We've been asked by a big toy-shop chain for a build-it-yourself robot box for children of 8 to 12. One box makes three separate battery robots: a car that balances on two wheels, a reptile that crawls and a doodler that draws. They'd take 100,000 boxes a year. They review the range every spring and count returns, so a child has to be able to build all three with one small cross-head screwdriver. That means no soldering, no pot of glue and nothing to program.

The robots run on ordinary AA cells, 3 V at most in any of them, and each needs its own finger switch. The car should run on hard floors and short carpet and must not throw itself over when it's switched on. The reptile has to cross a hard floor without dragging its belly. The doodler must wander over paper by itself using our slim felt pens, 8.4 mm across and 82 mm long with the cap on, and the pens must be replaceable. Each finished robot stays within 160 mm in every direction, and the whole set within 350 g with its cells. It also has to join up with the construction parts the chain already sells: 2 mm shafts, holes 5 mm apart, 2.3 mm tapping screws. It must pass EN 71 and EN 62115 for this age.

We're a normal toy works: presses, moulding machines, a toolroom with mills and lathes, wire benders, printers and a laser for samples. Regular suppliers do castings, rubber, foam, wood, springs, fasteners, motors and electrical parts.

# The design

## What each robot has to survive

The three robots share no load, so each gets its own case.

- **Car:** the motor's reaction turns the body about the axle. The worst moment is switching on with the wheels held.
- **Reptile:** the crank lifts the nose on one arm at a time.
- **Doodler:** the shaking must beat the friction of the pens. At about 80 g and a friction factor of 0.4, that is 0.08 × 9.81 × 0.4 = 0.31 N.

"Nothing to program" leads to one cell-switch-motor loop per robot, with no board.

## The choices that shape the box

| Choice | Alternative | Why it loses |
|---|---|---|
| Car body hangs under its axle | Mass above the axle | Needs a sensor and a controller |
| Mild 3 V car motor, 1 mN m stalled | The doodler's motor, 1.7 mN m on one cell | 1.7 × 7.5 × 0.95 = 12.1 mN m turns the body right over |
| Reptile's cells side by side | Cells in line from the same place | 43.5 + 41.5 + 2 × 50.3 = 186 mm long, over the 160 mm limit |
| Reptile's arms opposite each other | Arms parallel | Both tips rise together and the belly drops to the floor |
| Steel pin in the doodler's rotor | Solid plastic arm | 1.6 g mm gives 0.25 N at 3,800 rpm, less than the friction |
| ABS decks | Steel decks of equal thickness | 16.6 cm³ × 6.8 g/cm³ adds 113 g, about 410 g in all |

## A car that balances by hanging

Motor and cells sit under the deck, and the axle runs 6.8 mm above it. The hanging body weighs about 85 g. With its mass centre an estimated 14.5 mm below the axle, it resists 0.085 × 9.81 × 14.5 = 12 mN m. The motor delivers at most 1 × 7.5 × 0.95 = 7.1 mN m, so the body settles at asin(7.1/12) = 36° when stalled. The overshoot at the start has to be tested.

One spur stage, 8 to 60 teeth at module 0.5, gives 5,000 / 7.5 = 667 rpm unloaded. The body hangs on the axle's 0.1 mm running play, which opens the gear centres from 17.07 to 17.17 mm. The pinion's profile shift is matched to that distance.

The cells reach 25.2 mm below the axle. Wheels of 37.5 mm radius leave 12.3 mm to the floor. The motor's leads loop lower, but stay inside the wheels' circle by about 1 mm. The holder's front corner lies 40 mm from the axle, so it touches down first if the body swings far forward.

## A reptile that keeps its belly up

A bought 1:48 gear motor has a shaft on both sides. A bent wire arm goes into each end, with a wheel at its tip, 27.5 mm from the crank. The rear wheels trail.

The crank works hardest if the leads are swapped and the reptile crawls backwards. Each lift then starts with a tip at its farthest back, 39 mm ahead of the rear axle, where it carries 1.04 N × 16 / 39 = 0.43 N. The 16 mm is the estimated lead of the mass centre over that axle. The crank then needs 0.43 × 27.5 = 11.8 mN m. The gear motor gives 40 stalled, which covers this short peak; its 12 rated is for running all day, and the load falls away as the arm comes upright. Stalled, the knurl on the 2 mm wire carries 40 mN m / 1 mm = 40 N over its 4 mm; this grip is to be tested.

The clamp under the gearbox is the lowest point, 9.75 mm below the rear axle. The nose sinks by at most 2.6°, which on 32 mm tyres leaves 16 − 9.75 − 60.5 × sin 2.6° = 3.5 mm. Tyres of 26 mm would leave 0.5 mm, less than a child loses by setting the arms by eye.

## A doodler shaken by its own motor

Three pens stand at 46 mm radius, banded to steel legs. The motor is squeezed upright in a foam cylinder, with an L-shaped rotor on its shaft. A 2 × 16 steel pin in the arm brings the unbalance to 3.4 g mm:

- at 6,000 rpm: 3.4 × 10⁻⁶ × 628² = 1.3 N
- at an estimated 3,800 rpm under load, behind the holder's fuse: 0.54 N, 1.7 times the pen friction

One foam tape pad holds both the switch and the foam body. It stops short of the motor's leads, which leave under the body.

## Fits that small hands can push

Wheels, gear and bushes push onto 2 mm shafts. Each bore starts with a 2.05 mm guide and grips only on a short land of 1.92 ±0.035 mm at its end. On the plated axles this gives 0.025 to 0.145 mm of interference, so even the loosest pair is tight when new. How much grip the plastics lose by creep has to be tested, above all in the small wheels, which sit on smooth wire. I estimate 50 to 90 N to push one on. That is much for an eight-year-old, who will need to press against the table.

## Pieces and how they are made

| Pieces | Material | Process | What it asks of the shape |
|---|---|---|---|
| Car and reptile decks (one mould, two colours), round deck, head bar, gearbox clamp | ABS | Injection moulding | Pilots for tapping screws straight from the mould |
| Paddle wheels, small wheels, rotor crank | PP | Injection moulding | Drafted hubs; a slide for the rotor's pin hole |
| Axle gear; pinion; bushes | Acetal; PA6; HDPE | Injection moulding | Ring gates round the bore |
| Axle angles, neck, rear bracket, legs | Steel DC01, nickel plated | Progressive die | One strip, 10 × 0.5 mm |
| Motor clip | Steel C45 | Progressive die, then hardened | 0.2 mm lower than the motor, so it springs on |
| Axles | Steel 23MnB4 | Headed, knurled, hardened | Straight pins |
| Crank arms | Mild steel S235 | Wire bending, knurled | Two square bends in one plane |
| Tyres | Natural rubber | Rubber moulding | Stripped off the core |
| Foam body; tape pad | Foam | Closed mould; die cutting | Motor pocket on a core; flat outline |

Motors, gear motor, cell holders, push switch, cells, pens, bands, eyes, foam balls, chenille stem, pin, lead sleeve and screws are bought.

## Leads and switches

Stalled, the loops draw 3 × 0.25 = 0.75 W in the car, 3 × 0.5 = 1.5 W in the reptile and 1.5 × 0.8 = 1.2 W in the doodler. The 26 AWG leads carry 2 A. The holders' leads come soldered on, the car and the doodler each have one loose lead more, and the child twists the free ends through the motor's or switch's tags. The car's one splice gets a sleeve. Its holder has a slide switch, the reptile's a knife switch, and the doodler has a push switch.

Without a fuse a short circuit could burn a child, so each holder is bought with a resettable one in series with its cells. It carries 0.5 A, more than the 0.3 A of the running doodler, and trips at 1 A, below the 1.5 A that the push switch can take. At an assumed 0.3 Ω it costs the doodler 0.3 × 0.3 = 0.09 V. The motor's windings, 1.5 / 0.8 = 1.9 Ω, leave only 1.5 − 0.3 × 1.9 = 0.93 V to turn it, so a tenth of its speed goes: from an estimated 4,200 to 3,800 rpm.

## Building and taking apart

- **Car:** axle angles, motor with its clip, holder and leads go on the deck; then neck and head, axle, gear and bush, wheels, cells.
- **Reptile:** rear bracket and holder, wired gear motor and clamp, rear axle and wheels, arms, eyes, cells.
- **Doodler:** legs and holder, tape pad, foam body with wired motor and rotor, switch, pens, cell.

The builder leaves 0.4 mm of end play a side on both axles. Cells snap out, and a pen changes by unwinding two bands.

## Check against the brief

The model doesn't have the rotor's cap required below yet. Bought units are drawn without their inner parts, such as the gear motor's gears and the holders' fuses.

- **100,000 sets a year:** the processes chosen suit it; every shaped piece comes from a mould, a die or an automatic machine. That our machines have the hours isn't shown: cavities and cycle times have to be worked out, first for the 400,000 small wheels.
- **One screwdriver, no solder or glue pot, nothing to program:** met for tools. All 28 screws that the child drives are cross-headed, and eyes and pad bring their own adhesive. The push-on force is to be tested with children.
- **AA cells, 3 V, own switch:** met; 3, 3 and 1.5 V. The reptile must be held while its knife is shut: 1.04 × 16 / 31.5 = 0.5 N there sits it back on its tail.
- **Car not thrown over:** met when stalled, 7.1 against 12 mN m; overshoot to be tested. With its leads swapped the body swings forwards instead, and the holder touches the floor after 22°, short of the stalled 36°; the building guide must show which lead goes to which tag.
- **Hard floor and short carpet:** to be tested. Pile can brush the motor's leads when the body swings back, so they must first be led closer to the deck.
- **Belly clear:** met on a flat floor, which leaves 3.5 mm with the arms exactly opposite. The child sets them by eye, and an assumed 10° of error can lower the belly by 27.5 × sin 5° × 60.5 / 66.5 = 2.2 mm, so 3.5 − 2.2 = 1.3 mm is left. Crumbs or a floor joint higher than that will touch; to be tested on real floors, and the tyres must grow if it catches.
- **Doodler wanders:** 0.54 against 0.31 N; to be tested on paper.
- **Pens fit and change:** met; each leg takes an 8.4 × 82 mm pen, with its bands at 36 and 62.5 mm, clear of the 26 mm cap.
- **160 mm:** met; the reptile is longest at about 143 mm, the doodler 119 mm high before its rotor gets a cap, the car 104 mm wide.
- **350 g:** met by estimate, about 300 g.
- **Existing construction parts:** met for shafts, screws and hole spacing. The car's and reptile's decks are 40 mm wide so that their outer rows can lie 12.5 and 17.5 mm from the middle; rows at 12 and 16 mm would fit a 37 mm deck but not the chain's parts. The spare holes in the axle angles and the pilots in the paddle wheels' pads are 5 mm apart too, in the wheels on one side of each paddle, as two screw heads don't fit astride it.
- **EN 71 and EN 62115:** missed, so no release as it stands: the open rotor can hurt a child. It needs a closed cap that fingers can't pull off, held by the motor's can and not by the foam. How the cap passes the rotor's arm and grips the 6 mm of can above the foam has to be worked out, and its hold tested. The fuses' voltage loss has to be tested as well, above all on the doodler's single cell and after a fuse has tripped, and then all three robots to both standards. A jammed motor draws at most 0.8 A, which may never trip its fuse, so how hot it gets must be measured before the fuses are settled.

design.py (build123d, millimetres) builds the pieces and their assembly, and ends with product, the parts list, where each made piece names the folder of its shop programs. Its other words: bodies: what moves as one, the first standing still; joins: how the copies of a body hold; joints: a tree, each at 0 in the pose drawn; after: joints that move first; loose: taken away before the rest moves; flexible: thin and springy; stops: copies that meet at the end of a range; couples: gears, screws, belts and cables; cables: drawn only; order: each copy with the way it comes from, and how far; show: about six seconds of the product at work; in_place: wound, tied or threaded where it sits; yearly: how many are made in a year; spec: the ratings, loads, sizes and flows of such a product; turn: leaves its place by turning; drives: what moves each axis; tools: tool points with their payload; tolerances: datums, sizes and fits that matter, by piece. Part 1 of 2:

FILE: design.py
"""DIY electric motor robot kit: a balance car, a crawling reptile and a doodler, as built."""

import math

from build123d import *


# ---- The kit's system: 2 mm shafts, holes on a 5 mm grid, 2.3 mm tapping screws
GRID = 5
SHAFT = 2
PRESS_BORE, GUIDE_BORE = 1.92, 2.05  # a hub slides on over its guide and is tight only on a short land at its end
GRIP, GEAR_GRIP = 2, 1  # that land, in soft plastics and in acetal: 50 to 90 N to push on
PRESS_LIMITS, AXLE_LIMITS = (-0.035, 0.035), (-0.03, 0.02)  # of that land, and of an axle before plating: the widest land still grips the thinnest shaft
RUN_PLAY = 0.1  # a side
RUN_BORE = SHAFT + 2 * RUN_PLAY
SEAT_PLAY = 0.05  # round a boss or a pin that stands still
SCREW, SCREW_L, LONG_SCREW_L, FLAT_L, LONG_FLAT_L = 2.3, 3, 6, 4, 8  # all have blunt ends, which lie level with the deck or inside a boss
PILOT = 1.8
SCREW_HOLE = 2.4
LEAD_IN = 0.3
DRAFT = 1
SLOPE = math.tan(math.radians(DRAFT))
PIN_SLOPE = 0.01  # of core pins and running faces
STRIP_W, STRIP_T, STRIP_CORNER, BEND_R = 10, 0.5, 1.5, 0.5

# ---- Gears
MODULE = 0.5
PRESSURE = math.radians(20)
BACKLASH = 0.05  # off each gear's tooth
PINION_TEETH, PINION_SHIFT, PINION_L = 8, 0.35, 5
GEAR_TEETH, GEAR_T, GEAR_HUB, GEAR_HUB_IN, GEAR_HUB_OUT = 60, 2, 5.5, 1, 2
ROOT_R = 0.4  # where a hub meets its wheel

# ---- 130 motor
MOTOR_D, MOTOR_FLATS, MOTOR_L, MOTOR_CAP = 20.1, 15.1, 25, 5
MOTOR_BOSS, MOTOR_BOSS_H, MOTOR_SHAFT_L = 6.1, 1.6, 9
MOTOR_PLAY = 0.15  # a side: the seats take the largest 130 can, 20.4 x 15.4
TAG_X, TAG_Z, TAG_OUT = 5.8, -22.5, 1.6
CRIMP_W, CRIMP_L, CRIMP_DEEP, BRUSH_BLOCK = 3, 2, 0.8, (8, 1.2, 3.4)

# ---- Holders for AA cells (IEC LR6)
CELL_D, CELL_L, CELL_PITCH, CELL_Z = 14.3, 50.3, 15, 8.7
HOLDER_L, HOLDER_W, SINGLE_W, HOLDER_H, HOLDER_WALL = 58, 32, 16, 15.5, 1.5
HOLDER_BED, HOLDER_SIDE, HOLDER_CLIP, HOLDER_BARB, HOLDER_RIB = 7.3, 7.5, 13.6, 0.7, 9.7
HOLDER_SEAT = 1.2  # the top of a screw's head, below the cell's bed
TWIN_HOLES = ((GRID, GRID / 2), (3 * GRID, -GRID / 2))  # beside the rib, clear of both cells
CAR_HOLES = ((HOLDER_L / 2, GRID / 2), (9, -GRID / 2))
SINGLE_HOLES = [(HOLDER_L / 2 + k * GRID, 0) for k in (-2, 2)]
STUD_D, STUD_HEAD, STUD_PLATE, STUD_H = 2.8, 6, 0.9, 1.4
HOLDER_TAG, TAG_DIP, LEAD_HOLE = 6.3, 50, 1.5  # each tag stays in its own cell's bed, whichever way it turns
POD_L, POD_W, POD_H, POD_Y, SLIDER, SLIDER_OUT, SLIDER_TRAVEL = 4, 12, 4.7, 8, 2, 3, 2.5  # the car's slide switch
LEAD_D, SLEEVE_D, SLEEVE_L = 1.2, 2.2, 10  # 26 AWG
KNIFE_L, KNIFE_W, KNIFE_T, KNIFE_OPEN, KNIFE_PIP = 30, 4.5, 0.5, 32, 1.6
KNIFE_SHUT = math.degrees(math.asin((KNIFE_W + STUD_D) / 2 / CELL_PITCH))

# ---- Deck of car and reptile
DECK_L, DECK_W, DECK_T = 60, 40, 2.5
DECK_ROWS = (2.5, 7.5, 12.5, 17.5)
DECK_COLUMNS = [GRID * (k + 0.5) for k in range(DECK_L // GRID)]
WINDOW = (5, 15, 5, 9.5)  # from, to along the deck; from, to beside its middle
SLOT = (26, 54, 5, 14)

# ---- Car: x forward, y along the axle, origin in the axle's middle
WHEEL_R, WHEEL_T, WHEEL_Y, SPOKES, SPOKE_W = 37.5, 2, 45, 8, 2
WHEEL_RINGS = ((34.2, WHEEL_R), (26, 28.6), (8.5, 10.5))
PADDLE_FROM, PADDLE_TO, PADDLE_W, PADDLE_T = 15, 37.2, 10, 1.4
PAD_L, PAD_W, PAD_HOLE_R, PAD_HOLE_Y = 9.4, 10, 31.3, 3.2  # on one side of the paddle: two screw heads don't fit astride it
HUB_D, HUB_IN, HUB_OUT, GATE_PIP = 7, 5, 7, 1.8
WHEEL_TURN = (1, 8)
CAR_AXLE_L = 100
AXLE_H = 6.94 - RUN_PLAY  # above the deck; the hanging body opens the mesh by the axle's play
CAR_UNDER = -AXLE_H - DECK_T
ANGLE_FOOT, ANGLE_HOLE, ANGLE_TOP_R = 5.3, 3, 2.4
ANGLE_Y = DECK_L / 2 - DECK_COLUMNS[0] - ANGLE_HOLE
ANGLE_FACE = ANGLE_Y + ANGLE_FOOT + BEND_R + STRIP_T
END_PLAY = 0.4  # a side; the builder sets it with the push-on bushes
BUSH_D, BUSH_L = 4.8, 4
CAR_KNURL = (ANGLE_FACE + END_PLAY + BUSH_L - GRIP, CAR_AXLE_L / 2 - LEAD_IN)  # from, to: one straight knurl a side, so gear and bush slide along the teeth that then hold them
CAR_MOTOR = ((DECK_ROWS[2] - DECK_ROWS[3]) / 2, -26.5, CAR_UNDER - MOTOR_FLATS / 2)
CLIP_HOLE, CLIP_R, CLIP_FOOT_R, CLIP_Y = (DECK_ROWS[2] + DECK_ROWS[3]) / 2, 3.5, 1, 3 * GRID - DECK_L / 2
CLIP_SPAN, CLIP_H = MOTOR_D / 2 + MOTOR_PLAY, MOTOR_FLATS - 0.2  # lower than the motor, so that it springs onto it
CAR_HOLDER = (DECK_ROWS[0] - HOLDER_L / 2, 20, CAR_UNDER)
CAR_SPLICE = (-SLOT[2] - SLEEVE_D / 2, 10, CAR_UNDER + SLEEVE_D / 2)  # it lies in the deck's rear slot
NECK_RUNS = ((7, 67, BEND_R), (27.5, 67, 10), (8, 0, 0))  # straight, then bend and its radius
NECK_X = DECK_ROWS[3] - GRID / 2
HEAD_L, HEAD_T, HEAD_HOLE = 35, 3, 3
CAR_EYE = (20.5, 9.3)

# ---- Reptile: x towards the tail, origin in the crank's middle
BOX_NOSE, BOX_END, BOX_H, BOX_W, BOX_CORNER, BOX_SEAM = -11.3, 26.3, 22.5, 18.8, 4, 0.15  # TT gear motor
LUG_X, LUG_W, LUG_T, LUG_HOLE = -14.3, 5.4, 3, 3
MOUNT_X, MOUNT_Y, MOUNT_HOLE = 20.5, 8.75, 3
CASE_SCREW, CASE_SCREW_L, CASE_SCREW_X, CASE_SCREW_Y, CASE_SCREW_SUNK = 2, 14, 23.8, 6, 1.8
PEG_X, PEG_D, PEG_H = 11, 4, 2
CRADLE_L, CRADLE_W = 12, 17.7
HOOK_X, HOOK_L, HOOK_W, HOOK_H = 33.5, 2, 5, 1.8
STRAP_W, STRAP_T, STRAP_TIP = 8.6, 1.2, 31
OUT_D, OUT_FLATS, OUT_L, OUT_FLAT_L = 5.4, 3.7, 36.8, 8
OUT_BORE, OUT_BORE_L = 1.98, 7
REPTILE_DECK = (9, 0, BOX_H / 2)
REPTILE_TOP = BOX_H / 2 + DECK_T
CLAMP_X, CLAMP_L, CLAMP_WALL, CLAMP_RIBS, CLAMP_OUT, CLAMP_TOP = REPTILE_DECK[0] + GRID, 16, 1.5, 14, 14.9, 3.5
CLAMP_POCKET, CLAMP_ARCH, CLAMP_SLOT_W, CLAMP_SLOT_Z = 10.8, 2.5, PEG_D + 0.2, -0.5
CLAMP_FACE = BOX_H / 2 - 0.2  # short of the deck, so that the screws squeeze the gearbox
CLAMP_HOLES = [(side * GRID / 2, side * DECK_ROWS[2]) for side in (-1, 1)]
ARM_FROM, ARM_Y, ARM_TO, ARM_R, ARM_BEND = OUT_L / 2 - OUT_BORE_L, 26, 40.5, 27.5, 3
ARM_KNURL = 4  # a straight knurl at the inner end bites into the gear motor's shaft and carries the torque
ARM_TURN = (42, 42 + 180)  # opposite, so that the belly clears the floor all the way round
ROLLER_D, ROLLER_T, ROLLER_CROWN, ROLLER_HUB, ROLLER_HUB_L, ROLLER_FLOOR = 29, 3, 0.4, 4.6, 5, 0.8
ROLLER_VENT, TYRE_D = 1, 32  # keeps the belly clear with the arms 10 degrees out
TYRE_STRETCH = 0.3  # the tyre's bore is this much a side smaller than the rim
REAR_AXLE_L, REAR_X, REAR_Z = 85, REPTILE_DECK[0] + DECK_COLUMNS[-1], -3
BRACKET_W = 17
REAR_KNURL = (BRACKET_W / 2 + END_PLAY + BUSH_L - GRIP, BRACKET_W / 2 + END_PLAY + BUSH_L)  # only under the bush, which comes to it over smooth wire
REPTILE_HOLDER = (REPTILE_DECK[0] + DECK_COLUMNS[-5] - TWIN_HOLES[0][0], 0, REPTILE_TOP)  # its screws stand ahead of the steel bracket
STEM_D, KNOT_R = 4.8, 4.4
STEM_PATH = ((LUG_X, 0, 6.5), (-14.2, 3, 10.5), (-11.8, 8.2, 17.6), (-8.6, 12.3, 27.2), (-3.8, 15.4, 38))
BALL_D, BALL_AT, BALL_FLAT, BALL_SPLAY, BALL_DIP = 25, (-1, 19, 50.3), 10.5, 9, 4

# ---- Doodler: the face looks along -y, origin on the floor
DISC_R, DISC_T, DISC_Z = 37.5, 2, 70
FINS, FIN_T, FIN_TO, FIN_TIP_R, FIN_DEEP, FIN_ROOT = 8, 1.6, 33, 3.5, 10, 3
DISC_HUB, DISC_HUB_L = 6.4, 11
PEN_AT, PEN_D, PEN_CAP, PEN_TOP, PEN_L = 46, 8.4, 26, 75, 82
PEN_TIP = 6  # the felt's point, inside the cap
LEG_TURNS = (-30, 90, 210)
LEG_FROM, LEG_SCREW, LEG_END = 31.6, 34, 24.5
BAND_Z, BAND_H = (36, 62.5), 6.4
FOAM_D, FOAM_H, FOAM_Y = 37, 28, -3
TAPE_L, TAPE_W, TAPE_T, TAPE_CORNER = 44, 30, 2, 1
TAPE_AT = (-2, -14.5, DISC_Z)  # one pad carries the switch and the foam body's wall, and ends before the motor's leads
DOODLER_MOTOR_Z = 106
ROTOR_D, ROTOR_H, ROTOR_ARM, ROTOR_BALL, ROTOR_GAP = 5.2, 8, 14, 6, 2
WEIGHT_L, WEIGHT_END, WEIGHT_VENT = 16, 13.3, 1  # a steel pin in the arm brings the unbalance to 3.4 g mm; spinning presses it onto the hole's floor
SWITCH_L, SWITCH_W, SWITCH_H, SWITCH_AT = 17, 12, 6, (-3, -28, DISC_Z + TAPE_T)
BUTTON_D, BUTTON_OUT, BUTTON_TRAVEL = 5.2, 3.4, 1.5
DOODLER_HOLDER = (GRID - HOLDER_L / 2, 23.5, DISC_Z)
DISC_BOSS, HOLDER_BOSS_L, LEG_BOSS_L = 2 * SCREW, 5, 4  # under the deck, for the screws of holder and legs
DOODLER_EYE, DOODLER_SPLAY = (9.6, FOAM_Y - 16.1, 94), 14
EYE_D, EYE_BACK, EYE_H, PUPIL_D, PUPIL_DROP = 18, 0.6, 3.6, 9, 3.7

# ---- Where the three stand
REPTILE_PITCH = math.degrees(math.atan2(REAR_Z - ARM_R * math.sin(math.radians(ARM_TURN[1])), REAR_X - ARM_R * math.cos(math.radians(ARM_TURN[1]))))
CAR_HEADING, CAR_PITCH = -80, 8  # the body hangs with its mass under the axle
REPTILE = Pos(REAR_X, 0, TYRE_D / 2) * Rot(0, REPTILE_PITCH, 0) * Pos(-REAR_X, 0, -REAR_Z)
CAR = Pos(16, 133, WHEEL_R) * Rot(0, 0, CAR_HEADING) * Rot(0, CAR_PITCH, 0)
DOODLER = Pos(142, 98, 0) * Rot(0, 0, -47)

UP = (Align.CENTER, Align.CENTER, Align.MIN)
DOWN = (Align.CENTER, Align.CENTER, Align.MAX)
SIDES = (-1, 1)


def polar(radius, degrees):
    return radius * math.cos(math.radians(degrees)), radius * math.sin(math.radians(degrees))


def half_section(*points):
    """The (radius, z) outline of a round feature."""
    with BuildSketch(Plane.XZ) as section:
        Polygon(*points, align=None)
    return section.sketch


def boss(d, root, tip):
    """The section of a drafted hub, d across at z = root."""
    return half_section((0, root), (d / 2, root), (d / 2 - abs(tip - root) * SLOPE, tip), (0, tip))


def wheel_hub(d, root, tip):
    """The section of a drafted hub with a round root."""
    with BuildSketch(Plane.XZ) as section:
        foot, flank = (d / 2 + ROOT_R, root), (d / 2, root + math.copysign(ROOT_R, tip - root))
        with BuildLine():
            Polyline(foot, (0, root), (0, tip), (d / 2 - abs(tip - root) * SLOPE, tip), flank)
            TangentArc(foot, flank, tangent=(-1, 0))
        make_face()
    return section.sketch


def press_bore(mouth, end, grip=GRIP):
    """The section of a bore for a pushed-in shaft: lead-in, guide, and the land that grips."""
    inward = math.copysign(1, end - mouth)
    land, guide, tight = end - inward * grip, GUIDE_BORE / 2, PRESS_BORE / 2
    return half_section((0, mouth), (guide + 0.2, mouth), (guide, mouth + inward * LEAD_IN), (guide, land - inward * LEAD_IN), (tight, land), (tight, end), (0, end))


def drafted(width, root, mouth):
    """The corners of a slot that widens from its root to its mouth."""
    half = width / 2 + abs(mouth - root) * PIN_SLOPE
    return (-width / 2, root), (width / 2, root), (half, mouth), (-half, mouth)


def motor_outline(z, grow=0):
    with BuildSketch(Plane.XY.offset(z)) as outline:
        Circle(MOTOR_D / 2 + grow)
        Rectangle(2 * MOTOR_D, MOTOR_FLATS + 2 * grow, mode=Mode.INTERSECT)
    return outline.sketch


def toothed(teeth, z, shift=0, addendum=1):
    """The outline of an involute gear, with a tooth on +x."""
    pitch = MODULE * teeth / 2
    base, root, tip = pitch * math.cos(PRESSURE), pitch - MODULE * (1.25 - shift), pitch + MODULE * (addendum + shift)
    half = (math.pi / 2 + 2 * shift * math.tan(PRESSURE) - BACKLASH / MODULE) / teeth + math.tan(PRESSURE) - PRESSURE
    radii = (max(base, root), (max(base, root) + tip) / 2, tip)

    def flank(radius, tooth, side):
        roll = math.acos(min(base / radius, 1))
        return polar(radius, 360 * tooth / teeth + side * math.degrees(half - math.tan(roll) + roll))

    edges = []
    for tooth in range(teeth):
        for side in SIDES:
            edges.append(Edge.make_three_point_arc(*(flank(radius, tooth, side) for radius in radii)))
            if base > root:
                edges.append(Edge.make_line(flank(root, tooth, side), flank(base, tooth, side)))
        edges.append(Edge.make_three_point_arc(flank(tip, tooth, -1), polar(tip, 360 * tooth / teeth), flank(tip, tooth, 1)))
        edges.append(Edge.make_three_point_arc(flank(root, tooth, 1), polar(root, 360 * (tooth + 0.5) / teeth), flank(root, tooth + 1, -1)))
    with BuildSketch(Plane.XY.offset(z)) as outline:
        make_face(edges)
    return outline.sketch


def meshed(turn, teeth, towards, mate_teeth):
    """The turn at which a gear meshes with one that stands at turn."""
    return towards + 180 + (180 - (turn - towards) * teeth) / mate_teeth


# ---- Bent steel strips. They start on z = 0 along +y; runs are (straight, bend, inner radius), and a positive bend goes up.
def k_factor(radius):
    return 0.38 if radius <= STRIP_T else 0.43 if radius <= 3 * STRIP_T else 0.5


def allowance(bend, radius):
    return math.radians(abs(bend)) * (radius + k_factor(radius) * STRIP_T)


def flat_length(runs):
    return sum(straight + allowance(bend, radius) for straight, bend, radius in runs)


def along(runs, s):
    """The place on the strip's underside that lies s along the flat blank."""
    place = Location()
    for straight, bend, radius in runs:
        place, s = place * Pos(0, min(s, straight), 0), s - straight
        if s <= 0 or not bend:
            break
        centre = radius + STRIP_T if bend > 0 else -radius
        place = place * Pos(0, 0, centre) * Rot(bend * min(s / allowance(bend, radius), 1), 0, 0) * Pos(0, 0, -centre)
        s -= allowance(bend, radius)
        if s <= 0:
            break
    return place


def strip_side(runs):
    """The strip seen from its edge."""
    edges, s = [], 0

    def point(at, z):
        return tuple((along(runs, at) * Pos(0, 0, z)).position)[1:]

    for straight, bend, radius in runs:
        arc = allowance(bend, radius)
        for z in (0, STRIP_T):
            edges.append(Edge.make_line(point(s, z), point(s + straight, z)))
            if bend:
                edges.append(Edge.make_three_point_arc(*(point(s + straight + arc * share, z) for share in (0, 0.5, 1))))
        s += straight + arc
    with BuildSketch(Plane.YZ) as side:
        make_face(edges + [Edge.make_line(point(end, 0), point(end, STRIP_T)) for end in (0, s)])
    return side.sketch


def bent_strip(runs, holes, both_ways=False):
    """A strip with round corners and holes (x, s, d); both_ways mirrors it about its start."""
    with BuildPart() as strip:
        extrude(strip_side(runs), STRIP_W / 2, both=True)
        ends = [along(runs, s).position for s in ([] if both_ways else [0]) + [flat_length(runs)]]
        corners = [e for e in strip.edges() if e.length < 1.01 * STRIP_T and any((e.center() - end).length < STRIP_W / 2 + 0.01 for end in ends)]
        fillet(corners, STRIP_CORNER)
        for x, s, d in holes:
            with Locations(along(runs, s) * Pos(x, 0, STRIP_T / 2)):
                Cylinder(d / 2, 3 * STRIP_T, mode=Mode.SUBTRACT)
        if both_ways:
            mirror(about=Plane.XZ)
    return strip.part


def hole_pairs(places, d=SCREW_HOLE):
    return [(side * GRID / 2, s, d) for s in places for side in SIDES]


NECK_HOLES = hole_pairs([GRID / 2] + [flat_length(NECK_RUNS) - GRID * (k + 0.5) for k in range(9)])
LEG_RUNS = ((PEN_AT - PEN_D / 2 - STRIP_T - BEND_R - LEG_FROM, -90, BEND_R), (DISC_Z - BEND_R - LEG_END, 0, 0))
LEG_HOLES = hole_pairs([LEG_SCREW - LEG_FROM] + [flat_length(LEG_RUNS) - GRID * (k + 0.5) for k in range(9)])
BRACKET_RUNS = ((BRACKET_W / 2 - STRIP_T - BEND_R, 90, BEND_R), (BOX_H / 2 - REAR_Z + GRID / 2 - STRIP_T - BEND_R, 0, 0))
BRACKET_HOLES = hole_pairs([GRID / 2]) + hole_pairs([flat_length(BRACKET_RUNS) - GRID * (k + 0.5) for k in range(3)], RUN_BORE)
CLIP_RUNS = (
    (CLIP_SPAN - CLIP_R, 90, CLIP_R),
    (CLIP_H - CLIP_R - STRIP_T - CLIP_FOOT_R, -90, CLIP_FOOT_R),
    (CLIP_HOLE + GRID / 2 - CLIP_SPAN - STRIP_T - CLIP_FOOT_R, 0, 0),
)
CLIP_HOLES = hole_pairs([flat_length(CLIP_RUNS) - GRID / 2])
ANGLE_RUNS = ((ANGLE_FOOT, 90, BEND_R), (AXLE_H + ANGLE_TOP_R - STRIP_T - BEND_R, 0, 0))
ANGLE_HOLES = hole_pairs([ANGLE_HOLE]) + [(side * GRID / 2, flat_length(ANGLE_RUNS) - 6.2, 2) for side in SIDES] + [(0, flat_length(ANGLE_RUNS) - ANGLE_TOP_R, RUN_BORE)]
ANGLE_SHOULDER = 2  # where the upright begins to narrow, above the deck


# ---- Pieces that the robots share
def make_deck():
    openings = (WINDOW, SLOT)
    with BuildPart() as deck:
        with BuildSketch():
            with Locations((DECK_L / 2, 0)):
                RectangleRounded(DECK_L, DECK_W, 0.8)
            for x0, x1, y0, y1 in openings:
                with Locations(*[((x0 + x1) / 2, side * (y0 + y1) / 2) for side in SIDES]):
                    RectangleRounded(x1 - x0, y1 - y0, 0.5, mode=Mode.SUBTRACT)
            holes = [(x, y) for x in DECK_COLUMNS for y in DECK_ROWS if not any(x0 < x < x1 and y0 < y < y1 for x0, x1, y0, y1 in openings)]
            with Locations(*[(x, side * y) for x, y in holes for side in SIDES]):
                Circle(PILOT / 2, mode=Mode.SUBTRACT)
            with Locations(*[(CLAMP_X - REPTILE_DECK[0] + x, y) for x, y in CLAMP_HOLES]):
                Circle(SCREW_HOLE / 2, mode=Mode.SUBTRACT)  # the clamp's screws pass freely
        extrude(amount=DECK_T)
    return deck.part


def make_axle(length):
    with BuildPart() as axle:
        Cylinder(SHAFT / 2, length)
        chamfer(axle.edges().filter_by(GeomType.CIRCLE), LEAD_IN)
    return axle.part


def make_car_axle():
    return make_axle(CAR_AXLE_L)


def make_rear_axle():
    return make_axle(REAR_AXLE_L)


def make_bush():
    with BuildPart() as bush:
        revolve(boss(BUSH_D, 0, BUSH_L), Axis.Z)
        fillet(bush.edges().group_by(Axis.Z)[-1], 0.5)
        revolve(press_bore(0, BUSH_L), Axis.Z, mode=Mode.SUBTRACT)
    return bush.part


def make_pinion():
    with BuildPart() as pinion:
        extrude(toothed(PINION_TEETH, 0, PINION_SHIFT, 0.8), PINION_L)
        revolve(press_bore(0, PINION_L), Axis.Z, mode=Mode.SUBTRACT)
    return pinion.part


# ---- Car
def make_paddle_wheel():
    with BuildPart() as wheel:
        with BuildSketch():
            for inner, outer in WHEEL_RINGS:
                Circle(outer)
                Circle(inner, mode=Mode.SUBTRACT)
            with PolarLocations(PADDLE_FROM / 2 + 1, SPOKES):
                Rectangle(PADDLE_FROM, SPOKE_W)
            with PolarLocations(PAD_HOLE_R, SPOKES):
                Rectangle(PAD_L, PAD_W, align=(Align.CENTER, Align.MIN))
                with Locations((0, PAD_HOLE_Y), (0, PAD_HOLE_Y + GRID)):
                    Circle(PILOT / 2, mode=Mode.SUBTRACT)
        extrude(amount=WHEEL_T / 2, both=True)
        with BuildSketch():
            with PolarLocations((PADDLE_FROM + PADDLE_TO) / 2, SPOKES):
                Rectangle(PADDLE_TO - PADDLE_FROM, PADDLE_T)
        extrude(amount=PADDLE_W / 2, both=True, taper=DRAFT)
        revolve(boss(HUB_D, 0, HUB_OUT), Axis.Z)
        revolve(boss(HUB_D, 0, -HUB_IN), Axis.Z)
        revolve(press_bore(-HUB_IN, CAR_AXLE_L / 2 - WHEEL_Y), Axis.Z, mode=Mode.SUBTRACT)
        revolve(half_section((GATE_PIP / 2, HUB_OUT), (1.1, HUB_OUT - 0.8), (2.2, HUB_OUT - 0.8), (2.4, HUB_OUT)), Axis.Z, mode=Mode.SUBTRACT)  # dimple round the gate
    return wheel.part


def make_axle_gear():
    with BuildPart() as gear:
        extrude(toothed(GEAR_TEETH, 0), GEAR_T)
        revolve(wheel_hub(GEAR_HUB, 0, -GEAR_HUB_IN), Axis.Z)
        revolve(wheel_hub(GEAR_HUB, GEAR_T, GEAR_T + GEAR_HUB_OUT), Axis.Z)
        revolve(press_bore(-GEAR_HUB_IN, GEAR_T + GEAR_HUB_OUT, GEAR_GRIP), Axis.Z, mode=Mode.SUBTRACT)
    return gear.part


def angle_gable():
    """Half of the upright's outline (x, height above the deck): shoulder, the tangent to the round top, and the top."""
    reach = math.hypot(STRIP_W / 2, AXLE_H - ANGLE_SHOULDER)
    x, z = polar(ANGLE_TOP_R, math.degrees(math.atan2(ANGLE_SHOULDER - AXLE_H, STRIP_W / 2) + math.acos(ANGLE_TOP_R / reach)))
    return (STRIP_W / 2, ANGLE_SHOULDER), (x, AXLE_H + z), (0, AXLE_H + ANGLE_TOP_R)


def make_axle_angle():
    shoulder, tangent, top = angle_gable()
    with BuildPart() as angle:
        add(bent_strip(ANGLE_RUNS, ANGLE_HOLES))
        with BuildSketch(Plane.XZ):
            with BuildLine():
                Polyline(tangent, shoulder, (STRIP_W / 2, 0), (0, 0))
                RadiusArc(top, tangent, ANGLE_TOP_R)
                mirror(about=Plane.YZ)
            make_face()
        extrude(amount=-STRIP_W, mode=Mode.INTERSECT)
    return angle.part


def make_motor_clip():
    return bent_strip(CLIP_RUNS, CLIP_HOLES, both_ways=True)


def make_neck():
    return bent_strip(NECK_RUNS, NECK_HOLES)


def make_head_bar():
    with BuildPart() as bar:
        with BuildSketch():
            with Locations((0, HEAD_L / 2)):
                RectangleRounded(STRIP_W, HEAD_L, 0.8)
                with GridLocations(GRID, GRID, 2, HEAD_L // GRID):
                    Circle(PILOT / 2, mode=Mode.SUBTRACT)
                with GridLocations(GRID, GRID, 1, HEAD_L // GRID - 1):
                    Circle(HEAD_HOLE / 2, mode=Mode.SUBTRACT)
        extrude(amount=HEAD_T)
    return bar.part


# ---- Reptile
def clamp_room():
    """The gearbox's room in the clamp and the two slots that pass its peg."""
    with BuildPart() as room:
        with BuildSketch(Plane.YZ):
            Polygon(*drafted(BOX_W, -BOX_H / 2, BOX_H / 2), align=None)
        extrude(amount=CLAMP_L, both=True)
        for side in SIDES:
            with BuildSketch(Plane.XZ):
                with Locations((side * (CLAMP_X - PEG_X), CLAMP_SLOT_Z)):
                    Circle(CLAMP_SLOT_W / 2)
                    Polygon(*drafted(CLAMP_SLOT_W, 0, BOX_H / 2 - CLAMP_SLOT_Z), align=None)
            extrude(amount=side * (BOX_W / 2 + PEG_H + 0.2))
    return room.part


def make_gearbox_clamp():
    deep = CLAMP_FACE + BOX_H / 2 + CLAMP_WALL
    with BuildPart() as clamp:
        with BuildSketch(Plane.XY.offset(CLAMP_FACE)):
            Rectangle(CLAMP_L, BOX_W + 2 * CLAMP_WALL + 2 * BOX_H * PIN_SLOPE)
            RectangleRounded(CLAMP_RIBS, 2 * CLAMP_OUT, 0.8)
        extrude(amount=-deep, taper=0.6)
        for side in SIDES:  # pockets between the ribs, open below
            with BuildSketch(Plane((0, side * (BOX_W / 2 + CLAMP_WALL), CLAMP_FACE - CLAMP_TOP), x_dir=(1, 0, 0), z_dir=(0, side, -PIN_SLOPE))) as pocket:
                Polygon(*drafted(CLAMP_POCKET, 0, side * deep), align=None)
                fillet(pocket.vertices().sort_by_distance((0, 0, 0))[:2], CLAMP_ARCH)
            extrude(amount=2 * CLAMP_TOP, mode=Mode.SUBTRACT)
        add(clamp_room(), mode=Mode.SUBTRACT)
        with Locations(*CLAMP_HOLES):
            Cylinder(PILOT / 2, 2 * BOX_H, mode=Mode.SUBTRACT)
    return clamp.part


def make_crank_arm():
    with BuildPart() as arm:
        with BuildLine():
            FilletPolyline((0, 0, ARM_FROM), (0, 0, ARM_Y), (ARM_R, 0, ARM_Y), (ARM_R, 0, ARM_TO), radius=ARM_BEND)
        with BuildSketch(Plane.XY.offset(ARM_FROM)):
            Circle(SHAFT / 2)
        sweep()
        ends = arm.edges().group_by(Axis.Z)
        chamfer(ends[0] + ends[-1], LEAD_IN)
    return arm.part


def make_rear_bracket():
    return bent_strip(BRACKET_RUNS, BRACKET_HOLES, both_ways=True)


def rim_line():
    """The crowned rim, on which the tyre centres itself; the wheel's outer face lies on z = 0."""
    return (ROLLER_D / 2, 0), (ROLLER_D / 2 + ROLLER_CROWN, -ROLLER_T / 2), (ROLLER_D / 2, -ROLLER_T)


def make_small_wheel():
    web, rim = 1.4, 1.2
    with BuildPart() as wheel:
        revolve(half_section((0, 0), *rim_line(), (ROLLER_D / 2 - rim + 0.1, -ROLLER_T), (ROLLER_D / 2 - rim, -web), (0, -web)), Axis.Z)
        revolve(wheel_hub(ROLLER_HUB, -web, -ROLLER_HUB_L), Axis.Z)
        with Locations((0, 0, -web)):
            with PolarLocations(6, 3):
                Cylinder(1.4, 0.3, align=DOWN)  # ejector pads
        revolve(press_bore(-ROLLER_HUB_L, -ROLLER_FLOOR), Axis.Z, mode=Mode.SUBTRACT)
        Cylinder(ROLLER_VENT / 2, 2 * ROLLER_HUB_L, mode=Mode.SUBTRACT)
    return wheel.part


def make_tyre():
    first, crown, last = [(r - TYRE_STRETCH, z) for r, z in rim_line()]
    wall = ROLLER_D / 2 + ROLLER_CROWN
    with BuildPart() as tyre:
        with BuildSketch(Plane.XZ):
            with BuildLine():
                Polyline((wall, first[1]), first, crown, last, (wall, last[1]))
                ThreePointArc((wall, first[1]), (TYRE_D / 2, crown[1]), (wall, last[1]))
            make_face()
        revolve(axis=Axis.Z)
    return tyre.part


def stem_points(side):
    return [Vector(x, side * y, z) for x, y, z in (*STEM_PATH, BALL_AT)]


def make_chenille_stem():
    with BuildPart() as stem:
        with Locations((LUG_X, 0, -0.5)):
            Torus(KNOT_R, STEM_D / 2, rotation=(0, 90, 0))  # wound round the nose lug
        with Locations(STEM_PATH[0]):
            Sphere(STEM_D / 2 + 0.55)  # the twist
        with Locations((LUG_X - LUG_HOLE / 2, 0, -0.7)):
            Sphere(KNOT_R - 0.1, rotation=(0, 90, 0))  # the turn over the lug's tip
        with Locations((LUG_X, 0, 0)):
            Box(LUG_W + 2, LUG_T, LUG_W, mode=Mode.SUBTRACT)
            Cylinder(LUG_HOLE / 2, 2 * KNOT_R, rotation=(90, 0, 0))
        for side in SIDES:
            *points, ball = stem_points(side)
            points[0] += Vector(0, side * 0.7, 0.9)
            with BuildLine() as path:
                Spline(*points, tangents=(points[1] - points[0], ball - points[-1]))
                Line(points[-1], (points[-1] + ball) / 2)
            with BuildSketch(Plane(points[0], z_dir=points[1] - points[0])):
                Circle(STEM_D / 2 - side * 0.02)
            sweep(path=path.wire())
    return stem.part


def gaze(side):
    """The way a reptile's eye looks."""
    return (Rot(0, 0, -side * BALL_SPLAY) * Rot(0, -BALL_DIP, 0) * Pos(-1, 0, 0)).position


def make_foam_ball():
    """Its flat, pressed by the eye, faces +z; the stem's hole lies towards +x."""
    stalk = stem_points(1)[-2] - stem_points(1)[-1]
    with BuildPart() as ball:
        Sphere(BALL_D / 2, rotation=(0, 0, 90))
        split(bisect_by=Plane.XY.offset(BALL_FLAT), keep=Keep.BOTTOM)
        with Locations(Rot(0, stalk.get_angle(gaze(1)), 0) * Pos(0, 0, stalk.length / 2)):
            Cylinder(STEM_D / 2, BALL_D / 2, align=UP, mode=Mode.SUBTRACT)
    return ball.part


# ---- Doodler
HOLDER_SCREWS = [Vector(DOODLER_HOLDER[0] + x, DOODLER_HOLDER[1] + y) for x, y in SINGLE_HOLES]
LEG_SCREWS = [(Rot(0, 0, turn) * Pos(LEG_SCREW, side * GRID / 2)).position for turn in LEG_TURNS for side in SIDES]


def disc_grid():
    """The spare holes, which keep clear of fins and bosses."""
    steps = range(-7, 8)
    grid = [Vector(i * GRID, j * GRID) for i in steps for j in steps if i and j and abs(i) != abs(j)]
    return [p for p in grid if p.length < DISC_R - 3 and all((p - screw).length > 4 for screw in HOLDER_SCREWS + LEG_SCREWS)]


def make_round_deck():
    """Its top lies on z = 0; the fins hang below."""
    tip = (FIN_TO - FIN_TIP_R, -DISC_T - FIN_DEEP + FIN_TIP_R)
    with BuildPart() as fin:
        with BuildSketch(Plane.XZ):
            with BuildLine():
                Polyline((2, -DISC_T - FIN_ROOT), (2, -DISC_T), (FIN_TO + 0.3, -DISC_T), (FIN_TO, tip[1]))
                toe = Vector(tip) + polar(FIN_TIP_R, -104)
                RadiusArc((FIN_TO, tip[1]), toe, FIN_TIP_R)
                Line(toe, (2, -DISC_T - FIN_ROOT))
            make_face()
        extrude(amount=FIN_T, both=True)
        with BuildSketch(Plane.YZ):
            Polygon(*[(side * (FIN_T / 2 - down * SLOPE), -DISC_T - down) for side, down in ((-1, 0), (1, 0), (1, FIN_DEEP), (-1, FIN_DEEP))], align=None)
        extrude(amount=DISC_R, mode=Mode.INTERSECT)
    with BuildPart() as deck:
        with BuildSketch():
            Circle(DISC_R)
            with Locations(*disc_grid()):
                Circle(PILOT / 2, mode=Mode.SUBTRACT)
        extrude(amount=-DISC_T)
        revolve(wheel_hub(DISC_HUB, -DISC_T, -DISC_T - DISC_HUB_L), Axis.Z)
        with PolarLocations(0, FINS):
            add(fin.part)
        with BuildSketch(Plane.XY.offset(-DISC_T)):
            with Locations(*HOLDER_SCREWS):
                Circle(DISC_BOSS / 2)
        extrude(amount=-HOLDER_BOSS_L, taper=DRAFT)
        with BuildSketch(Plane.XY.offset(-DISC_T)):
            with PolarLocations(LEG_SCREW, len(LEG_TURNS), LEG_TURNS[0]):
                SlotCenterToCenter(GRID, DISC_BOSS, rotation=90)
        extrude(amount=-LEG_BOSS_L, taper=DRAFT)
        with Locations(*HOLDER_SCREWS, *LEG_SCREWS):
            Cone(PILOT / 2 + FIN_DEEP * PIN_SLOPE, PILOT / 2, FIN_DEEP, align=DOWN, mode=Mode.SUBTRACT)
        revolve(half_section((0, 0), (1.35, 0), (1.1, -DISC_T - DISC_HUB_L), (0, -DISC_T - DISC_HUB_L)), Axis.Z, mode=Mode.SUBTRACT)
    return deck.part


def make_leg():
    return bent_strip(LEG_RUNS, LEG_HOLES)


def make_foam_body():
    with BuildPart() as body:
        revolve(boss(FOAM_D + 0.4, 0, FOAM_H), Axis.Z)
        extrude(motor_outline(FOAM_H, -0.45), -FOAM_H, taper=-0.6, mode=Mode.SUBTRACT)  # squeezes the motor
        with BuildSketch():
            with Locations((0, 9.5)):
                RectangleRounded(15.6, 11, 2.5)
        extrude(amount=FOAM_H / 2, taper=DRAFT, mode=Mode.SUBTRACT)  # room for tags and leads
    return body.part


def make_tape_pad():
    with BuildPart() as pad:
        with BuildSketch():
            RectangleRounded(TAPE_L, TAPE_W, TAPE_CORNER)
        extrude(amount=TAPE_T)
    return pad.part


def weight_hole():
    """The drafted hole that runs in at the back of the rotor's elbow and along its arm, to a land that grips, a floor and a vent."""
    land, back = WEIGHT_END - GRIP, -2 * ROTOR_ARM
    with BuildPart() as hole:
        section = half_section(
            (0, back), (GUIDE_BORE / 2 + (land - back) * PIN_SLOPE, back), (GUIDE_BORE / 2, land - LEAD_IN), (PRESS_BORE / 2, land),
            (PRESS_BORE / 2, WEIGHT_END), (WEIGHT_VENT / 2, WEIGHT_END), (WEIGHT_VENT / 2, ROTOR_ARM), (0, ROTOR_ARM),
        )
        revolve(section, Axis.Z)
    return Rot(0, 90, 0) * hole.part


def make_rotor_crank():
    """The elbow lies at the origin, the arm along +x. The motor's shaft is pushed in until it meets the pin."""
    with BuildPart() as rotor:
        Sphere(ROTOR_BALL / 2, rotation=(0, 0, 90))
        revolve(boss(ROTOR_D, 0, -ROTOR_H), Axis.Z)
        Cylinder(ROTOR_D / 2 - 0.2, ROTOR_ARM, rotation=(0, 90, 0), align=UP)
        revolve(press_bore(-ROTOR_H, 0, GRIP + SHAFT / 2), Axis.Z, mode=Mode.SUBTRACT)
        add(weight_hole(), mode=Mode.SUBTRACT)
    return rotor.part


def make_rotor_weight():
    """ISO 2338 dowel pin."""
    with BuildPart() as pin:
        Cylinder(SHAFT / 2, WEIGHT_L, align=UP)
        chamfer(pin.edges().filter_by(GeomType.CIRCLE), 0.2)
    return pin.part


def make_motor_can():
    with BuildPart() as can:
        extrude(motor_outline(0), MOTOR_CAP - MOTOR_L)
        fillet(can.edges().group_by(Axis.Z)[-1], 1.2)
        Cylinder(MOTOR_BOSS / 2, MOTOR_BOSS_H, align=UP)
        Cylinder(SHAFT / 2 + 0.02, 2 * MOTOR_L, mode=Mode.SUBTRACT)
        with Locations(*[(side * MOTOR_D / 2, 0, -3.2) for side in SIDES]):
            Cylinder(1.1, 1.2, rotation=(0, 90, 0), mode=Mode.SUBTRACT)  # stops for the magnets
        with Locations(*[(side * MOTOR_D / 2, 0, MOTOR_CAP - MOTOR_L) for side in SIDES]):
            Box(2 * CRIMP_DEEP, CRIMP_W, CRIMP_L, align=UP, mode=Mode.SUBTRACT)  # tabs folded in over the cap
    return can.part


def make_motor_cap():
    with BuildPart() as cap:
        extrude(motor_outline(MOTOR_CAP - MOTOR_L), -MOTOR_CAP)
        fillet(cap.edges().group_by(Axis.Z)[0], 0.8)
        with Locations(*[(side * MOTOR_D / 2, 0, -MOTOR_L) for side in SIDES]):
            Box(2 * CRIMP_DEEP, CRIMP_W, MOTOR_CAP, align=UP, mode=Mode.SUBTRACT)  # grooves for the can's tabs
        with Locations((0, MOTOR_FLATS / 2, TAG_Z)):
            Box(*BRUSH_BLOCK)  # holds the brushes, between the tags
        with Locations((0, 0, -MOTOR_L)):
            Cylinder(MOTOR_BOSS / 2, MOTOR_BOSS_H, align=DOWN)
            Cylinder(SHAFT / 2 + 0.02, MOTOR_CAP, align=UP, mode=Mode.SUBTRACT)
    return cap.part


def make_motor_shaft():
    with BuildPart() as shaft:
        with Locations((0, 0, MOTOR_SHAFT_L)):
            Cylinder(SHAFT / 2, MOTOR_SHAFT_L + MOTOR_L - 0.1, align=DOWN)
        chamfer(shaft.edges().group_by(Axis.Z)[-1], 0.2)
    return shaft.part


def make_motor_tag():
    with BuildPart() as tag:
        with Locations((0, (MOTOR_FLATS + TAG_OUT) / 2, TAG_Z)):
            Box(0.3, TAG_OUT, 2)
            Cylinder(0.4, 1, rotation=(0, 90, 0), mode=Mode.SUBTRACT)
    return tag.part


# ---- Bought: TT gear motor 1:48, drawn where it sits
def gearbox_half(lid):
    """A case half, from the seam outward; the lid has the peg and the screws' heads."""
    outside = BOX_W / 2
    with BuildPart() as half:
        with BuildSketch() as outline:
            with Locations(((BOX_NOSE + BOX_END) / 2, 0)):
                Rectangle(BOX_END - BOX_NOSE, BOX_H)
            fillet(outline.vertices().group_by(Axis.X)[0], BOX_CORNER)
        extrude(amount=outside)
        fillet(half.edges().group_by(Axis.Z)[-1].sort_by(Axis.X)[:-1], 0.6)
        chamfer(half.edges().group_by(Axis.Z)[0].sort_by(Axis.X)[:-1], BOX_SEAM)
        with BuildSketch(Plane.YZ.offset(BOX_END)):  # the motor's cradle
            Circle(BOX_H / 2 - BOX_SEAM)
            Rectangle(2 * BOX_H, CRADLE_W / 2, align=(Align.CENTER, Align.MIN), mode=Mode.INTERSECT)
            add(motor_outline(0, SEAT_PLAY), mode=Mode.SUBTRACT)
        extrude(amount=CRADLE_L)
        with BuildSketch():
            with Locations((LUG_X + 0.6, 0)):
                RectangleRounded(LUG_W + 1.2, LUG_W, 0.8)
            with Locations((LUG_X, 0)):
                Circle(LUG_HOLE / 2, mode=Mode.SUBTRACT)
        extrude(amount=LUG_T / 2)
        with Locations((HOOK_X + HOOK_L / 2, 0, CRADLE_W / 2)):
            Box(HOOK_L, HOOK_W, HOOK_H, align=UP)
        chamfer(half.edges().filter_by(Axis.Y).group_by(Axis.Z)[-1].sort_by(Axis.X)[-1], 1.2)
        with Locations((HOOK_X - 1.5, 0, 0)):
            Box(2, HOOK_W + 1, BOX_W, align=UP, mode=Mode.SUBTRACT)  # window before the hook
        with Locations((BOX_END, 0, 0)):
            Cylinder(MOTOR_BOSS / 2 + SEAT_PLAY, 2 * MOTOR_BOSS_H + 1, rotation=(0, 90, 0), mode=Mode.SUBTRACT)
        with Locations((0, 0, outside)):
            Hole(OUT_D / 2 + RUN_PLAY)
        with Locations(*[(MOUNT_X, side * MOUNT_Y, outside) for side in SIDES]):
            Hole(MOUNT_HOLE / 2)
        with Locations(*[(CASE_SCREW_X, side * CASE_SCREW_Y, outside) for side in SIDES]):
            if lid:
                CounterBoreHole(CASE_SCREW / 2 + RUN_PLAY, CASE_SCREW, CASE_SCREW_SUNK)
            else:
                Hole(0.4 * CASE_SCREW)
        if lid:
            with Locations((PEG_X, 0, outside)):
                Cylinder(PEG_D / 2, PEG_H, align=UP)
    return half.part


def make_gearbox_case():
    return gearbox_half(lid=False)


def make_gearbox_lid():
    return gearbox_half(lid=True)


def make_output_shaft():
    with BuildPart() as shaft:
        Cylinder(OUT_D / 2, OUT_L)
        chamfer(shaft.edges().filter_by(GeomType.CIRCLE), LEAD_IN)
        with Locations(*[(0, side * (OUT_FLATS + OUT_D) / 2, end * (OUT_L - OUT_FLAT_L) / 2) for side in SIDES for end in SIDES]):
            Box(OUT_D, OUT_D, OUT_FLAT_L, mode=Mode.SUBTRACT)
        with Locations(*[Rot(turn, 0, 0) * Pos(0, 0, OUT_L / 2) for turn in (0, 180)]):
            CounterSinkHole(OUT_BORE / 2, OUT_BORE / 2 + LEAD_IN, OUT_BORE_L, 90)
    return shaft.part


STRAP_BACK = BOX_END + MOTOR_L


def make_motor_strap():
    """Its back lies on z = 0."""
    with BuildPart() as strap:
        for wall, mode in ((STRAP_T, Mode.ADD), (0, Mode.SUBTRACT)):
            with BuildSketch(Plane.XZ) as side:
                with Locations((0, -wall)):
                    Rectangle(CRADLE_W + 2 * wall, STRAP_BACK - STRAP_TIP + wall, align=(Align.CENTER, Align.MIN))
                fillet(side.vertices().group_by(Axis.Y)[0], 1 + wall)
            extrude(amount=STRAP_W / 2, both=True, mode=mode)
        Cylinder(MOTOR_BOSS / 2 + 0.15, 4 * STRAP_T, mode=Mode.SUBTRACT)
        with Locations((0, 0, STRAP_BACK - HOOK_X)):
            Box(2 * BOX_W, HOOK_W + 0.4, HOOK_L + 0.5, align=DOWN, mode=Mode.SUBTRACT)  # windows for the hooks
    return strap.part


# ---- Bought: holders and cells. The cells lie along x from the end where the leads leave.
TAG_Y, TAG_H = CELL_PITCH / 2 - polar(HOLDER_TAG, TAG_DIP)[0], CELL_Z - polar(HOLDER_TAG, TAG_DIP)[1]
SLIDER_AT = (-POD_L / 2, POD_Y - SLIDER_TRAVEL / 2, 0)


def side_windows(clips, slant):
    """What is cut from a holder's sides, between its end walls and its clips (from, to)."""
    with BuildSketch(Plane.XZ) as windows:
        with Locations((HOLDER_WALL, HOLDER_SIDE)):
            Rectangle(HOLDER_L - 2 * HOLDER_WALL, HOLDER_H, align=Align.MIN)
        for start, end in clips:
            with BuildSketch(mode=Mode.SUBTRACT) as clip:
                Polygon((start, HOLDER_SIDE), (end + slant, HOLDER_SIDE), (end, HOLDER_CLIP), (start, HOLDER_CLIP), align=None)
                fillet(clip.vertices().group_by(Axis.Y)[-1], 2)
        fillet(windows.vertices().group_by(Axis.Y)[0], 1 if slant else 0.5)
    return windows.sketch


def holder_tray(cells, width, corner, clips, slant, holes):
    """Each cell snaps in between a clip's barb and the rib or clip on its other side."""
    beds = [(k - (cells - 1) / 2) * CELL_PITCH for k in range(cells)]
    barb = HOLDER_BARB if cells > 1 else HOLDER_BARB / 2  # a single cell meets one on each side
    lip = beds[-1] + CELL_D / 2 - barb
    with BuildPart() as tray:
        with BuildSketch(Plane.YZ) as end:
            Rectangle(width, HOLDER_H, align=(Align.CENTER, Align.MIN))
            fillet(end.vertices().group_by(Axis.Y)[-1], corner)
        extrude(amount=HOLDER_L)
        with BuildSketch(Plane.YZ.offset(HOLDER_WALL)):
            with Locations(*[(y, CELL_Z) for y in beds]):
                Circle(HOLDER_BED)
            mouth = ((lip, HOLDER_RIB), (lip, HOLDER_CLIP - 1), (lip + 1.5, HOLDER_CLIP + 2))
            Polygon(*mouth, *[(-y, z) for y, z in reversed(mouth)], align=None)
        extrude(amount=HOLDER_L - 2 * HOLDER_WALL, mode=Mode.SUBTRACT)
        extrude(side_windows(clips, slant), width, both=True, mode=Mode.SUBTRACT)
        with Locations(*[(x, y, CELL_Z) for x in (0, HOLDER_L) for y in beds]):
            Cylinder(4, 0.8, rotation=(0, 90, 0), mode=Mode.SUBTRACT)
            Cylinder(STUD_D / 2, 2 * HOLDER_WALL, rotation=(0, 90, 0), mode=Mode.SUBTRACT)
        with Locations(*[(x, y, HOLDER_SEAT) for x, y in holes]):
            CounterSinkHole(SCREW_HOLE / 2, SCREW, counter_sink_angle=90)
            Cylinder(SCREW + SEAT_PLAY, HOLDER_H, align=UP, mode=Mode.SUBTRACT)
        if cells > 1:
            with Locations(*[(0, side * TAG_Y, TAG_H) for side in SIDES]):
                Cylinder(LEAD_HOLE / 2, 2 * HOLDER_WALL, rotation=(0, 90, 0), mode=Mode.SUBTRACT)  # each lead has its own hole, which steadies its tag
            with Locations(*[(HOLDER_L - 5, y, 0) for y in beds]):
                Box(1.2, 6, 4, mode=Mode.SUBTRACT)
    return tray.part


def make_twin_holder():
    pip = Vector(polar(-5, KNIFE_OPEN)) + polar((KNIFE_W + KNIFE_PIP) / 2, KNIFE_OPEN - 90)
    with BuildPart() as holder:
        add(holder_tray(2, HOLDER_W, 5, ((4.2, 16.5), (36, 50)), 3, TWIN_HOLES))
        with Locations((HOLDER_L / 2 + 1.5, 0, 0)):
            Box(24, 7.6, 2.4, mode=Mode.SUBTRACT)  # the middle rib is cored out
        with Locations(*[(HOLDER_L - HOLDER_WALL, side * (pip.X - CELL_PITCH / 2), CELL_Z + pip.Y) for side in SIDES]):
            Cylinder(KNIFE_PIP / 2, 1.6, rotation=(0, 90, 0))  # stops for the knife's tail
    return holder.part


def make_car_holder():
    """It has a slide switch, which stays well inside the wheels' circle."""
    with BuildPart() as holder:
        add(holder_tray(2, HOLDER_W, 5, ((2.7, 19.5), (38.5, 55.3)), 0, CAR_HOLES))
        with Locations((HOLDER_L, 0, CELL_Z - 0.5)):
            Box(1.6, 1.5, 7, mode=Mode.SUBTRACT)  # groove between the studs
        with Locations((HOLDER_L / 2 - 2, -CELL_PITCH / 2, 0)):
            Box(16, 5, 1, mode=Mode.SUBTRACT)  # sunk field for the label
        with Locations((-POD_L / 2, POD_Y, 0)):
            Box(POD_L, POD_W, POD_H, align=UP)
            Box(SLIDER + RUN_PLAY, SLIDER + SLIDER_TRAVEL, SLIDER, align=UP, mode=Mode.SUBTRACT)
    return holder.part


def make_single_holder():
    return holder_tray(1, SINGLE_W, 6, ((4.5, 20), (36, 52.5)), 1, SINGLE_HOLES)


def make_holder_slider():
    with BuildPart() as slider:
        with Locations((0, 0, SLIDER)):
            Box(SLIDER, SLIDER, SLIDER + SLIDER_OUT, align=DOWN)
        fillet(slider.edges().group_by(Axis.Z)[0], 0.4)
    return slider.part


def make_slider_tag():
    """One takes the lead; the other passes through the end wall to the holder's plus tag."""
    with BuildPart() as tag:
        Box(HOLDER_WALL, LEAD_D, 0.3, align=(Align.MAX, Align.CENTER, Align.CENTER))
    return tag.part


def make_holder_link():
    """It joins the two studs at the end that has no leads."""
    with BuildPart() as link:
        with BuildSketch():
            Rectangle(CELL_PITCH, 2)
            with GridLocations(CELL_PITCH, 0, 2, 1):
                Circle(STUD_HEAD / 2)
                Circle(STUD_D / 2, mode=Mode.SUBTRACT)
        extrude(amount=KNIFE_T)
    return link.part


def make_lead_sleeve():
    with BuildPart() as sleeve:
        Cylinder(SLEEVE_D / 2, SLEEVE_L)
        Cylinder(LEAD_D / 2, SLEEVE_L, mode=Mode.SUBTRACT)
    return sleeve.part


def make_holder_stud():
    """A hollow rivet through the end wall, whose inner face lies on z = 0."""
    outer = 0.4 - HOLDER_WALL
    with BuildPart() as stud:
        section = half_section(
            (0.9, outer - 0.4), (2.1, outer - 0.4), (2.3, outer), (STUD_D / 2, outer), (STUD_D / 2, KNIFE_T),
            (STUD_HEAD / 2, KNIFE_T), (STUD_HEAD / 2, STUD_PLATE), (2, STUD_PLATE), (1.7, STUD_H), (0.9, STUD_H),
        )
        revolve(section, Axis.Z)
        with Locations((0, 0, outer)):
            with PolarLocations(2.3, 6):
                Box(1.4, 0.5, 0.5, align=DOWN, mode=Mode.SUBTRACT)  # the rim splits as it is rolled
    return stud.part


def make_holder_tag():
    with BuildPart() as tag:
        with BuildSketch():
            Circle(STUD_HEAD / 2)
            SlotCenterPoint((HOLDER_TAG / 2 + 1, 0), (HOLDER_TAG, 0), 1.6)
            Circle(STUD_D / 2, mode=Mode.SUBTRACT)
        extrude(amount=KNIFE_T)
    return tag.part


def make_holder_spring():
    wire, turns = 0.5, 3
    height = HOLDER_L - 2 * HOLDER_WALL - CELL_L - STUD_H - STUD_PLATE - wire + 0.2
    with BuildPart() as spring:
        with BuildLine():
            coil = Helix(height / turns, height, 2.7, center=(0, 0, STUD_PLATE + wire / 2 + 0.03), cone_angle=20)
        with BuildSketch(Plane(coil @ 0, z_dir=coil % 0)):
            Circle(wire / 2)
        sweep(is_frenet=True)
        with Locations((0, 0, STUD_PLATE - 0.02)):
            Cylinder(STUD_HEAD / 2 + 0.1, wire, align=UP)  # the closed end, riveted to the stud
            Cylinder(2.2, wire, align=UP, mode=Mode.SUBTRACT)
    return spring.part


def make_holder_knife():
    with BuildPart() as knife:
        with BuildSketch():
            SlotCenterPoint((KNIFE_L / 2, 0), (KNIFE_L, 0), KNIFE_W)
            Rectangle(12, KNIFE_W)
            Circle(STUD_D / 2 + 0.03, mode=Mode.SUBTRACT)
        extrude(amount=KNIFE_T)
        with BuildSketch(Plane.XY.offset(KNIFE_T)):
            SlotCenterPoint((19, 0), (25.5, 0), 1.2)
        extrude(amount=0.3, taper=30)  # stiffening bead
    return knife.part


def make_cell():
    with BuildPart() as cell:
        Cylinder(CELL_D / 2, CELL_L - 1.2, align=UP)
        chamfer(cell.edges().filter_by(GeomType.CIRCLE), 0.4)
        Cylinder(2.55, CELL_L, align=UP)
    return cell.part


# ---- Bought: switch, pens, bands, eyes, screws
def make_switch_body():
    with BuildPart() as body:
        with BuildSketch():
            RectangleRounded(SWITCH_L, SWITCH_W, 0.8)
        extrude(amount=SWITCH_H)
        Cylinder(4.2, SWITCH_H + 0.7, align=UP)
        with Locations((0, 0, SWITCH_H - 2 - BUTTON_TRAVEL)):
            Cylinder(BUTTON_D / 2 + 0.05, SWITCH_H, align=UP, mode=Mode.SUBTRACT)
    return body.part


def make_switch_button():
    with BuildPart() as button:
        with Locations((0, 0, SWITCH_H - 2)):
            Cylinder(BUTTON_D / 2, BUTTON_OUT + 2, align=UP)
        fillet(button.edges().group_by(Axis.Z)[-1], 0.5)
    return button.part


def make_switch_tag():
    with BuildPart() as tag:
        with BuildSketch(Plane.XY.offset(0.5)):
            with Locations((SWITCH_L / 2 + 3, 0)):
                Rectangle(6, 2.4)
                with Locations((1.6, 0)):
                    Circle(0.6, mode=Mode.SUBTRACT)
        extrude(amount=0.3)
    return tag.part

def make_pen_barrel():
    with BuildPart() as barrel:
        section = half_section(
            (0, PEN_TIP), (0.7, PEN_TIP + 0.6), (1, PEN_TIP + 4), (1.7, PEN_TIP + 4), (2.6, PEN_CAP - 7),
            (3.4, PEN_CAP - 6), (3.4, PEN_CAP), (PEN_D / 2, PEN_CAP), (PEN_D / 2, PEN_TOP - 1), (0, PEN_TOP - 1),
        )
        revolve(section, Axis.Z)
    return barrel.part


def make_pen_plug():
    with BuildPart() as plug:
        revolve(half_section((0, PEN_TOP - 1), (PEN_D / 2, PEN_TOP - 1), (PEN_D / 2, PEN_TOP + 0.3), (3.2, PEN_TOP + 0.3), (3.1, PEN_L), (0, PEN_L)), Axis.Z)
        fillet(plug.edges().group_by(Axis.Z)[-1], 2.6)
    return plug.part


def make_pen_cap():
    with BuildPart() as cap:
        section = half_section(
            (0, 0), (2.5, 0), (2.8, 0.4), (PEN_D / 2 - 0.1, PEN_CAP - 6), (PEN_D / 2, PEN_CAP),
            (3.4, PEN_CAP), (3.4, PEN_CAP - 6.5), (2.9, PEN_CAP - 7), (1.6, 1.5), (0, 1.5),
        )
        revolve(section, Axis.Z)
        with Locations((0, 0, 11.5)):
            with PolarLocations(4.1, 10):
                Box(2, 0.7, 17, rotation=(0, 3.8, 0), mode=Mode.SUBTRACT)  # flutes
    return cap.part


def band_outline(grow):
    """Round a pen at the origin and the leg on its -x side."""
    with BuildSketch() as outline:
        with BuildLine():
            back, corner = -PEN_D / 2 - STRIP_T - grow, STRIP_W / 2 + grow
            touch = polar(PEN_D / 2 + grow, 80)
            Polyline(touch, (-PEN_D / 2, corner), (back, corner), (back, -corner), (-PEN_D / 2, -corner), (touch[0], -touch[1]))
            ThreePointArc(touch, (PEN_D / 2 + grow, 0), (touch[0], -touch[1]))
        make_face()
        if grow > 0:
            fillet(outline.vertices().group_by(Axis.X)[0], 0.9 * grow)
    return outline.sketch


def make_rubber_band():
    turns = ((-2.5, 3, 2, 1), (-0.8, -4, 3, 1.15), (0.9, 5, -3, 1.05), (2.5, -2, 4, 1.2), (0, 15, 9, 1.7))  # height, two tilts, thickness
    with BuildPart() as band:
        for z, tilt, lean, thick in turns:
            with BuildPart():
                extrude(band_outline(thick), BAND_H, both=True)
                with Locations((0, 0, z)):
                    Box(4 * PEN_D, 4 * PEN_D, 1.35, rotation=(tilt, lean, 0), mode=Mode.INTERSECT)
        extrude(band_outline(-0.1), BAND_H, both=True, mode=Mode.SUBTRACT)  # stretched on
    return band.part


def make_eye_back():
    with BuildPart() as back:
        Cylinder(EYE_D / 2, EYE_BACK, align=UP)
    return back.part


def make_eye_dome():
    with BuildPart() as dome:
        for film, mode in ((0, Mode.ADD), (0.25, Mode.SUBTRACT)):
            radius, top = EYE_D / 2 - 0.3 - film, EYE_H - film
            with BuildSketch(Plane.XZ):
                with BuildLine():
                    Polyline((0, top), (0, EYE_BACK), (radius, EYE_BACK), (radius - 0.2, EYE_BACK + 1.1))
                    TangentArc((0, top), (radius - 0.2, EYE_BACK + 1.1), tangent=(1, 0))
                make_face()
            revolve(axis=Axis.Z, mode=mode)
    return dome.part


def make_eye_pupil():
    with BuildPart() as pupil:
        with Locations((PUPIL_DROP, 0, EYE_BACK)):
            Cylinder(PUPIL_D / 2, 0.5, align=UP)
    return pupil.part


def make_pan_screw(d, length):
    with BuildPart() as screw:
        section = half_section(
            (0, -length), (0.35 * d, -length), (d / 2, 0.15 * d - length), (d / 2, 0),
            (0.95 * d, 0), (0.95 * d, 0.45 * d), (0.62 * d, 0.83 * d), (0, 0.83 * d),
        )
        revolve(section, Axis.Z)
        with Locations((0, 0, 0.83 * d)):
            with PolarLocations(0, 2, angular_range=180):
                Box(d, 0.22 * d, d, mode=Mode.SUBTRACT)
    return screw.part


def make_flat_screw(d, length):
    with BuildPart() as screw:
        revolve(half_section((0, -length), (0.35 * d, -length), (d / 2, 0.15 * d - length), (d / 2, -d / 2), (d, 0), (0, 0)), Axis.Z)
        with PolarLocations(0, 2, angular_range=180):
            Box(d, 0.22 * d, 0.6 * d, mode=Mode.SUBTRACT)
    return screw.part


# ---- Places
def seat(origin, z_dir=(0, 0, 1), x_dir=(1, 0, 0)):
    return Location(Plane(origin, x_dir=x_dir, z_dir=z_dir))


def sideways(side, y=0, x=0, z=0):
    """A seat whose z points outward on that side of a robot."""
    return seat((x, side * y, z), (0, side, 0))


def turned(degrees):
    return Rot(0, 0, degrees)


def point(place, *xyz):
    return [round(v, 3) for v in (place * Pos(*xyz)).position]


def way(place, *xyz):
    return [round(v, 5) for v in (place * Pos(*xyz)).position - place.position]


def stud_seat(holder, end, y):
    """On the inside of a holder's end wall: end 0 has the leads, end 1 the knife or the link; x points to the holder's +y."""
    return holder * seat((HOLDER_L - HOLDER_WALL if end else HOLDER_WALL, y, CELL_Z), (-1 if end else 1, 0, 0), (0, 1, 0))


def cell_seat(holder, plus_end, y):
    return stud_seat(holder, plus_end, y) * Pos(0, 0, STUD_H + CELL_L) * Rot(180, 0, 0)


FLIP = Rot(180, 0, 0)
BED = CELL_PITCH / 2
